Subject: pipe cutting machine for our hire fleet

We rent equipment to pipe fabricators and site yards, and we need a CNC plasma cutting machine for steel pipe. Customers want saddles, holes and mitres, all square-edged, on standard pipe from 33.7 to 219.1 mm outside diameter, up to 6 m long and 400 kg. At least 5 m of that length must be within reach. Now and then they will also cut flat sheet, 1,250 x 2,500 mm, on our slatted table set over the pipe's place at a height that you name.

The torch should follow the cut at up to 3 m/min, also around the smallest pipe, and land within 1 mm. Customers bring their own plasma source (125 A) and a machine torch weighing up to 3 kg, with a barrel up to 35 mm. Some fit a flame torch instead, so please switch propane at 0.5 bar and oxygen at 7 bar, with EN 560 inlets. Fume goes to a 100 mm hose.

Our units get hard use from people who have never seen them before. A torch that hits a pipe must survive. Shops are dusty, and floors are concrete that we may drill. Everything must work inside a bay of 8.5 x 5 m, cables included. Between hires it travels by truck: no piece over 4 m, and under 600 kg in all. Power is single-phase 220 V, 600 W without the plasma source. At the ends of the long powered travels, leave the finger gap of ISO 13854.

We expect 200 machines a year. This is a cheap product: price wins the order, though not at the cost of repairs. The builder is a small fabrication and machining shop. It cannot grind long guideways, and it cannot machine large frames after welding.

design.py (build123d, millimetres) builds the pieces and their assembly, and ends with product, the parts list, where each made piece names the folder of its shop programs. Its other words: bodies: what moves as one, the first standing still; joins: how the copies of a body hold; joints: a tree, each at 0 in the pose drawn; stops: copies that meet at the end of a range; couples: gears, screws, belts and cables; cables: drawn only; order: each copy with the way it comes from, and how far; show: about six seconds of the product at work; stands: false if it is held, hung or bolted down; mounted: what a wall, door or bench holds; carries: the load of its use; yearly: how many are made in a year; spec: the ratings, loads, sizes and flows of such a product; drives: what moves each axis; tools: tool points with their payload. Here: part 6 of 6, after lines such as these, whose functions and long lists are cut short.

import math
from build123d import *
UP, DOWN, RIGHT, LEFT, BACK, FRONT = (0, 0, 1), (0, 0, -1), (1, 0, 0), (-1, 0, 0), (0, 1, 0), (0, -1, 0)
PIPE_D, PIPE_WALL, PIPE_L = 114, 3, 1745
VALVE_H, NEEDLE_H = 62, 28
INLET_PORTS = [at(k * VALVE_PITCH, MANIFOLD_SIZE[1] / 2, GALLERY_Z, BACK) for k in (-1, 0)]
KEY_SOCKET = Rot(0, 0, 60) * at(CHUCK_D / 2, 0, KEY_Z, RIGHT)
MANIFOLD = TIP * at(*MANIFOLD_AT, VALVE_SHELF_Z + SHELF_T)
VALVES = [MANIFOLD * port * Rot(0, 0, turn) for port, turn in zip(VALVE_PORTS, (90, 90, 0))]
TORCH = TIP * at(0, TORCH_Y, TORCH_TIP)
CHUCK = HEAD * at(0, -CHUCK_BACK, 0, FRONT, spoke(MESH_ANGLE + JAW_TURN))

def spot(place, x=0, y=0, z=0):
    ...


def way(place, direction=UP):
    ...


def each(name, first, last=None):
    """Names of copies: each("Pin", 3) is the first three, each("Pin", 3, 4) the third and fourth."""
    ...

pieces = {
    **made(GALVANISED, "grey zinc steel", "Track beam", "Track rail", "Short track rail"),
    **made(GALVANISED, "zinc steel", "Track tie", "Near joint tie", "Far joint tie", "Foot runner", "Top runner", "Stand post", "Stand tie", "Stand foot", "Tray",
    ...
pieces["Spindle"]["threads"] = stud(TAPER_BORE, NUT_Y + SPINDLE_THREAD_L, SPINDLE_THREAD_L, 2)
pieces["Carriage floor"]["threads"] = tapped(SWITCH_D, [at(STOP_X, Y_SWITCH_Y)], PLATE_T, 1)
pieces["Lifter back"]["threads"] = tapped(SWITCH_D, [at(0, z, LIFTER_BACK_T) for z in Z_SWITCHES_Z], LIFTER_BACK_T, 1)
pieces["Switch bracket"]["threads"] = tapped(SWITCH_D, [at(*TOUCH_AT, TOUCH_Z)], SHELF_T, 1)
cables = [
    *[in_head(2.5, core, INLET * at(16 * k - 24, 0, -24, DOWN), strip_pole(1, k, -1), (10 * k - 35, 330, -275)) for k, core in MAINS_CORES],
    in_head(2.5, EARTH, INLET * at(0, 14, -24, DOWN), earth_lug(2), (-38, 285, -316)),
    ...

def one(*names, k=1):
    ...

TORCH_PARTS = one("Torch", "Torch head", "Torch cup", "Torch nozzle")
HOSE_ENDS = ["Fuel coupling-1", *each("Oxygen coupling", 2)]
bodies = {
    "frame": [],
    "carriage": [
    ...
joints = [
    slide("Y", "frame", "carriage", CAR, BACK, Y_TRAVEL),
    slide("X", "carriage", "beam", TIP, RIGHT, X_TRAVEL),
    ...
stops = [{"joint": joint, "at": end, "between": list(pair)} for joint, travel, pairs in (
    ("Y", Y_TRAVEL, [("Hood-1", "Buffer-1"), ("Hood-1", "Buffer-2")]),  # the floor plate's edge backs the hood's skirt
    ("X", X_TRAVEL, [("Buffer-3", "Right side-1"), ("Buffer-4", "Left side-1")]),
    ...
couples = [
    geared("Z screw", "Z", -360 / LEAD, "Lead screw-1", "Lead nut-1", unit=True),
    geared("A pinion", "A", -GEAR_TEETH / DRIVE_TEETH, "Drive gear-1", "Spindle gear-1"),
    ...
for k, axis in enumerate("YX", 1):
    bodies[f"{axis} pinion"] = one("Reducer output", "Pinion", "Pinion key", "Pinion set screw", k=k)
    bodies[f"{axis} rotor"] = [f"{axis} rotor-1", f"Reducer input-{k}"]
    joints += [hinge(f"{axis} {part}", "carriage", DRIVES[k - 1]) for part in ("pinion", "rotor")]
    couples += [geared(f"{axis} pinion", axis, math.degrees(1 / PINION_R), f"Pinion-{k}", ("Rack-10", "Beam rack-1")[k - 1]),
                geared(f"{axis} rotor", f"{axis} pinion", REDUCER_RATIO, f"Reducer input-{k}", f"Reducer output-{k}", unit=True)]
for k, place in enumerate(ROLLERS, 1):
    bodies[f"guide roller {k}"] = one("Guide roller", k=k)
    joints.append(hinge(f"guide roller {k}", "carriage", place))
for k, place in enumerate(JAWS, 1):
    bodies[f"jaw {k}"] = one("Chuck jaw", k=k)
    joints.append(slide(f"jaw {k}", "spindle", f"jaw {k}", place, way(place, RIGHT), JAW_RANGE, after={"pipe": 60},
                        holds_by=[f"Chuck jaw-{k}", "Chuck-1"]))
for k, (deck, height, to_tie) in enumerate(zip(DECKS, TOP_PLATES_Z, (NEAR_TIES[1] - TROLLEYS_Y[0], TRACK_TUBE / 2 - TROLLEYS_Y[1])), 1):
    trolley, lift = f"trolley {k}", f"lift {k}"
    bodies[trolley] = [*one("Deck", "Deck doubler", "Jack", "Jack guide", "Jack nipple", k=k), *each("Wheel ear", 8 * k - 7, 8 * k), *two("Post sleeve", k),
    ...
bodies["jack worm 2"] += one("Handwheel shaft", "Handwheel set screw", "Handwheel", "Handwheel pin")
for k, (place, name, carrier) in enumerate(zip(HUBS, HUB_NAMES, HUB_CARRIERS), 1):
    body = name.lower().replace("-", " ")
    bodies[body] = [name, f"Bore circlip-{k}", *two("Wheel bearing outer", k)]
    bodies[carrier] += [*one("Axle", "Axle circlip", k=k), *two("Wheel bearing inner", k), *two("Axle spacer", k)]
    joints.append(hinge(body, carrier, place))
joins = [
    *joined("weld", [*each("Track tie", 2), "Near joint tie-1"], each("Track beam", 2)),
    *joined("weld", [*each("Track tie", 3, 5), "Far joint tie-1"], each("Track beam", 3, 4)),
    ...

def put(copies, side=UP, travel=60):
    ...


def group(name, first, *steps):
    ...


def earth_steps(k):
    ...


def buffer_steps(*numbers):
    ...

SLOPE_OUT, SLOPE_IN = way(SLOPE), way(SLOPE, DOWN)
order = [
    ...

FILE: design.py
    group("tray", "Tray-1", put(each("Clinch nut", 6) + each("Board standoff", 4), DOWN),
          put([*one("Drive supply", "Terminal strip", "Relay board"), *each("Control supply", 2), *each("Stepper driver", 2)]),
          put(each("Supply screw", 6), DOWN), put(each("Tray screw", 5, 10) + each("Board screw", 4), UP, 100)),
    put("@tray", UP, 220), put(each("Tray screw", 4), UP, 220),
    group("hood", "Hood-1", put(each("Clinch nut", 7, 10), RIGHT), put(each("Clinch nut", 11, 14), LEFT), put(each("Clinch nut", 29, 31), FRONT),
          put(one("Controller", "Screen", "Keypad"), SLOPE_OUT), put(each("Hood screw", 4), SLOPE_IN),
          put(one("Height controller", "Height controller keys")), put(one("Voltage divider", "Grommet")), put(each("Hood screw", 5, 10), DOWN),
          put(each("Socket", 3), FRONT), put([*each("Socket nut", 3), "Power inlet-1", "Earth stud-1"], BACK), put("Socket nut-7", FRONT), *earth_steps(7)),
    put("@hood", UP, 250), put(["Power cable clamp-1", *each("Cable clamp", 4)[::2]], BACK), put(each("Cable clamp screw", 6)[::2], BACK),
    put(["Power coupler-1", *each("Plug", 2)], BACK),
    group("left side", "Left side-1", put("Carriage fan-1", RIGHT), put([*each("Fan screw", 2), "Stop button-1", "Mode switch-1", "Earth stud-2"], LEFT),
          put(each("Button ring", 2), RIGHT), *earth_steps(8)),
    group("right side", "Right side-1", put("Earth stud-3", RIGHT), *earth_steps(9)),
    put("@left side", LEFT, 1450), put(each("Side screw", 7), LEFT), put("@right side", RIGHT, 900), put(each("Side screw", 8, 14), RIGHT),
    put(each("Window grommet", 3), BACK), *buffer_steps(3, 4), *earth_steps(3),
    group("beam end", "Beam end plate-1", put("Socket-4", RIGHT), put("Socket nut-4", LEFT), put(one("Fuel inlet", "Oxygen inlet"), LEFT),
          put(each("Gas inlet nut", 2), RIGHT), put(each("Hose ferrule", 2), RIGHT)),
    put("@beam end", LEFT), put([*each("Beam end screw", 3), "Plug-3"], LEFT), put("Valve shelf-1", RIGHT), put(each("Beam end screw", 4, 6), RIGHT),
    group("valves", "Gas manifold-1", put(each("Hose tail", 2), BACK), put("Screw plug-1", RIGHT), put(each("Valve nipple", 3)),
          *[put(one("Solenoid valve", "Solenoid coil", "Solenoid union", k=k), UP, 100) for k in (1, 2, 3)],
          *[put(one("Needle valve", "Needle union", k=k)) for k in (1, 2, 3)],
          put(each("Hose ferrule", 3, 4), BACK), put(each("Hose ferrule", 5, 7))),
    put("@valves", UP, 120), put("Junction box-1", UP, 160), put(each("Shelf screw", 4), DOWN),

    put("Lifter back-1", FRONT), put(each("Lifter bolt", 4), FRONT), put(each("Inductive switch", 4, 5), BACK), put(each("Switch nut", 4, 5), BACK),
    put("Hose clip-1", BACK), put(each("Hose clip screw", 2), FRONT),
    group("lifter foot", "Lifter foot-1", put(one("Screw bearing outer", "Screw bearing inner"), DOWN), put("Bearing retainer-1", DOWN),
          put(each("Retainer screw", 2), DOWN), put(each("Lifter rod", 2))),
    put("@lifter foot", FRONT), put(each("Lifter screw", 2), BACK),
    group("slider", "Slider-1", put(each("Ball bush", 2)), put(one("Lead nut", "Lead screw"), UP, 120), put(each("Lead nut screw", 2), UP, 120)),
    put("@slider", UP, 220), put("Journal washer-1", DOWN), put("Journal screw-1", DOWN), put("Coupling-1"),
    group("lifter head", "Lifter head-1", put(one("Z motor", "Z motor shaft")), put(each("Z motor screw", 4), DOWN)),
    put("@lifter head"), put(each("Lifter screw", 3, 4), BACK), put(each("Coupling set screw", 2), FRONT),
    group("tongue", "Tongue-1", put(each("Float pin", 2), FRONT), put(one("Float rail", "Float block"), FRONT), put(each("Float rail screw", 2), FRONT),
          put("Switch bracket-1", RIGHT), put(each("Bracket screw", 2), RIGHT), put("Inductive switch-6"), put("Switch nut-6"),
          put("Lanyard eye-1", LEFT), put("Lanyard screw-1", LEFT),
          group("magnet plate", "Magnet plate-1", put(each("Ball pin", 3), FRONT)), put("@magnet plate", FRONT),
          put(each("Magnet plate screw", 4), FRONT), put([*each("Magnet", 2), "Switch shim-1"], FRONT), put("Collision switch-1", FRONT),
          put(each("Magnet screw", 2) + each("Collision switch screw", 2), FRONT)),
    put("@tongue", FRONT), put(each("Tongue screw", 4), FRONT),
    put("Lifter cover-1", UP, 280), put(each("Cover screw", 2), LEFT), put(each("Cover screw", 3, 4), RIGHT),
    *[step for k, end in enumerate(HOSE_ENDS, 8) for step in (group(f"hose end {k}", end, put(f"Hose ferrule-{k}", RIGHT)), put(f"@hose end {k}"))],
    group("torch", TORCH_PARTS, put("Torch liner-1")),
    put("Torch holder-1", FRONT), put("@torch", FRONT), put("Torch cap-1", FRONT), put(each("Clamp screw", 2), FRONT),
    put("Lanyard eye-2", LEFT), put("Lanyard screw-2", LEFT),
    # The lead's union end is drawn through the beam on a cord, and the lead is clamped where it comes out
    put(["Torch plug-1", "Lead clamp-2"]), put("Lead clamp screw-2", UP, 100), put(["Lead clamp-1", "Cable clamp-4"], BACK),
    put(["Lead clamp screw-1", "Cable clamp screw-6"], BACK),
    put("Pipe-1", FRONT, PIPE_L), put("Chuck key-1", way(CHUCK * KEY_SOCKET)),
]

SADDLE_DEPTH, CUT_STEPS = 45, 12
show = [
    {"move": {"chuck key": 80, "Z": 70, "X": -300, "Y": -900}, "seconds": 1.2},
    {"move": {"X": 0, "Y": -60}, "seconds": 1.2},
    {"move": {"Z": -12}, "seconds": 0.6},
    *[{"move": {"A": 360 * k / CUT_STEPS, "Y": round(SADDLE_DEPTH * math.sin(2 * math.pi * k / CUT_STEPS) ** 2 - 60, 1)}, "seconds": 0.25, "steady": True}
      for k in range(1, CUT_STEPS + 1)],
    {"move": {"Z": 70}, "seconds": 0.6},
]

product = {
    "name": "CNC pipe plasma cutting machine",
    "yearly": 200,
    "pieces": pieces,
    "bodies": bodies,
    "joins": joins,
    "joints": joints,
    "stops": stops,
    "couples": couples,
    # Steppers give half their holding torque at working speed; each gear stage passes 95%, the lead screw 35%
    "drives": [
        {"joint": "Y", "by": one("Y motor", "Y rotor"), "rated": 285, "peak": 570, "speed": 58},
        {"joint": "X", "by": one("X motor", "X rotor"), "rated": 180, "peak": 360, "speed": 58},
        {"joint": "Z", "by": one("Z motor", "Z motor shaft"), "rated": 88, "peak": 250, "speed": 13},
        {"joint": "A", "by": one("A motor", "A rotor"), "rated": 55, "peak": 110, "speed": 210},
    ],
    "tools": [{"on": "Torch nozzle-1", "at": spot(TORCH), "payload_kg": 3}],
    "cables": cables,
    "order": order,
    "show": show,
    "carries": [{"on": each("Pipe roller", 4), "newtons": 4000}],
    "stands": False,
    "mounted": each("Track beam", 4) + each("Foot runner", 4),  # drawn down on the floor by M10 studs in lugs and runners, which belong to the building
    "spec": {
        "grams": 469000,
        "volts": 220,
        "watts": 600,
        "loads": [{"joint": "Y", "newtons": 570}, {"joint": "X", "newtons": 360}],  # each motor stalled against its stop
        "flows": [{"of": gas, "bar": bar, "in": spot(MANIFOLD * INLET_PORTS[inlet], z=23), "out": spot(valve, z=VALVE_H + NEEDLE_H + 18), "bore": 2.5}
                  for valve, (gas, bar, inlet) in zip(VALVES, (("propane", 0.5, 0), ("oxygen", 7, 1), ("oxygen", 7, 1)))],
    },
}
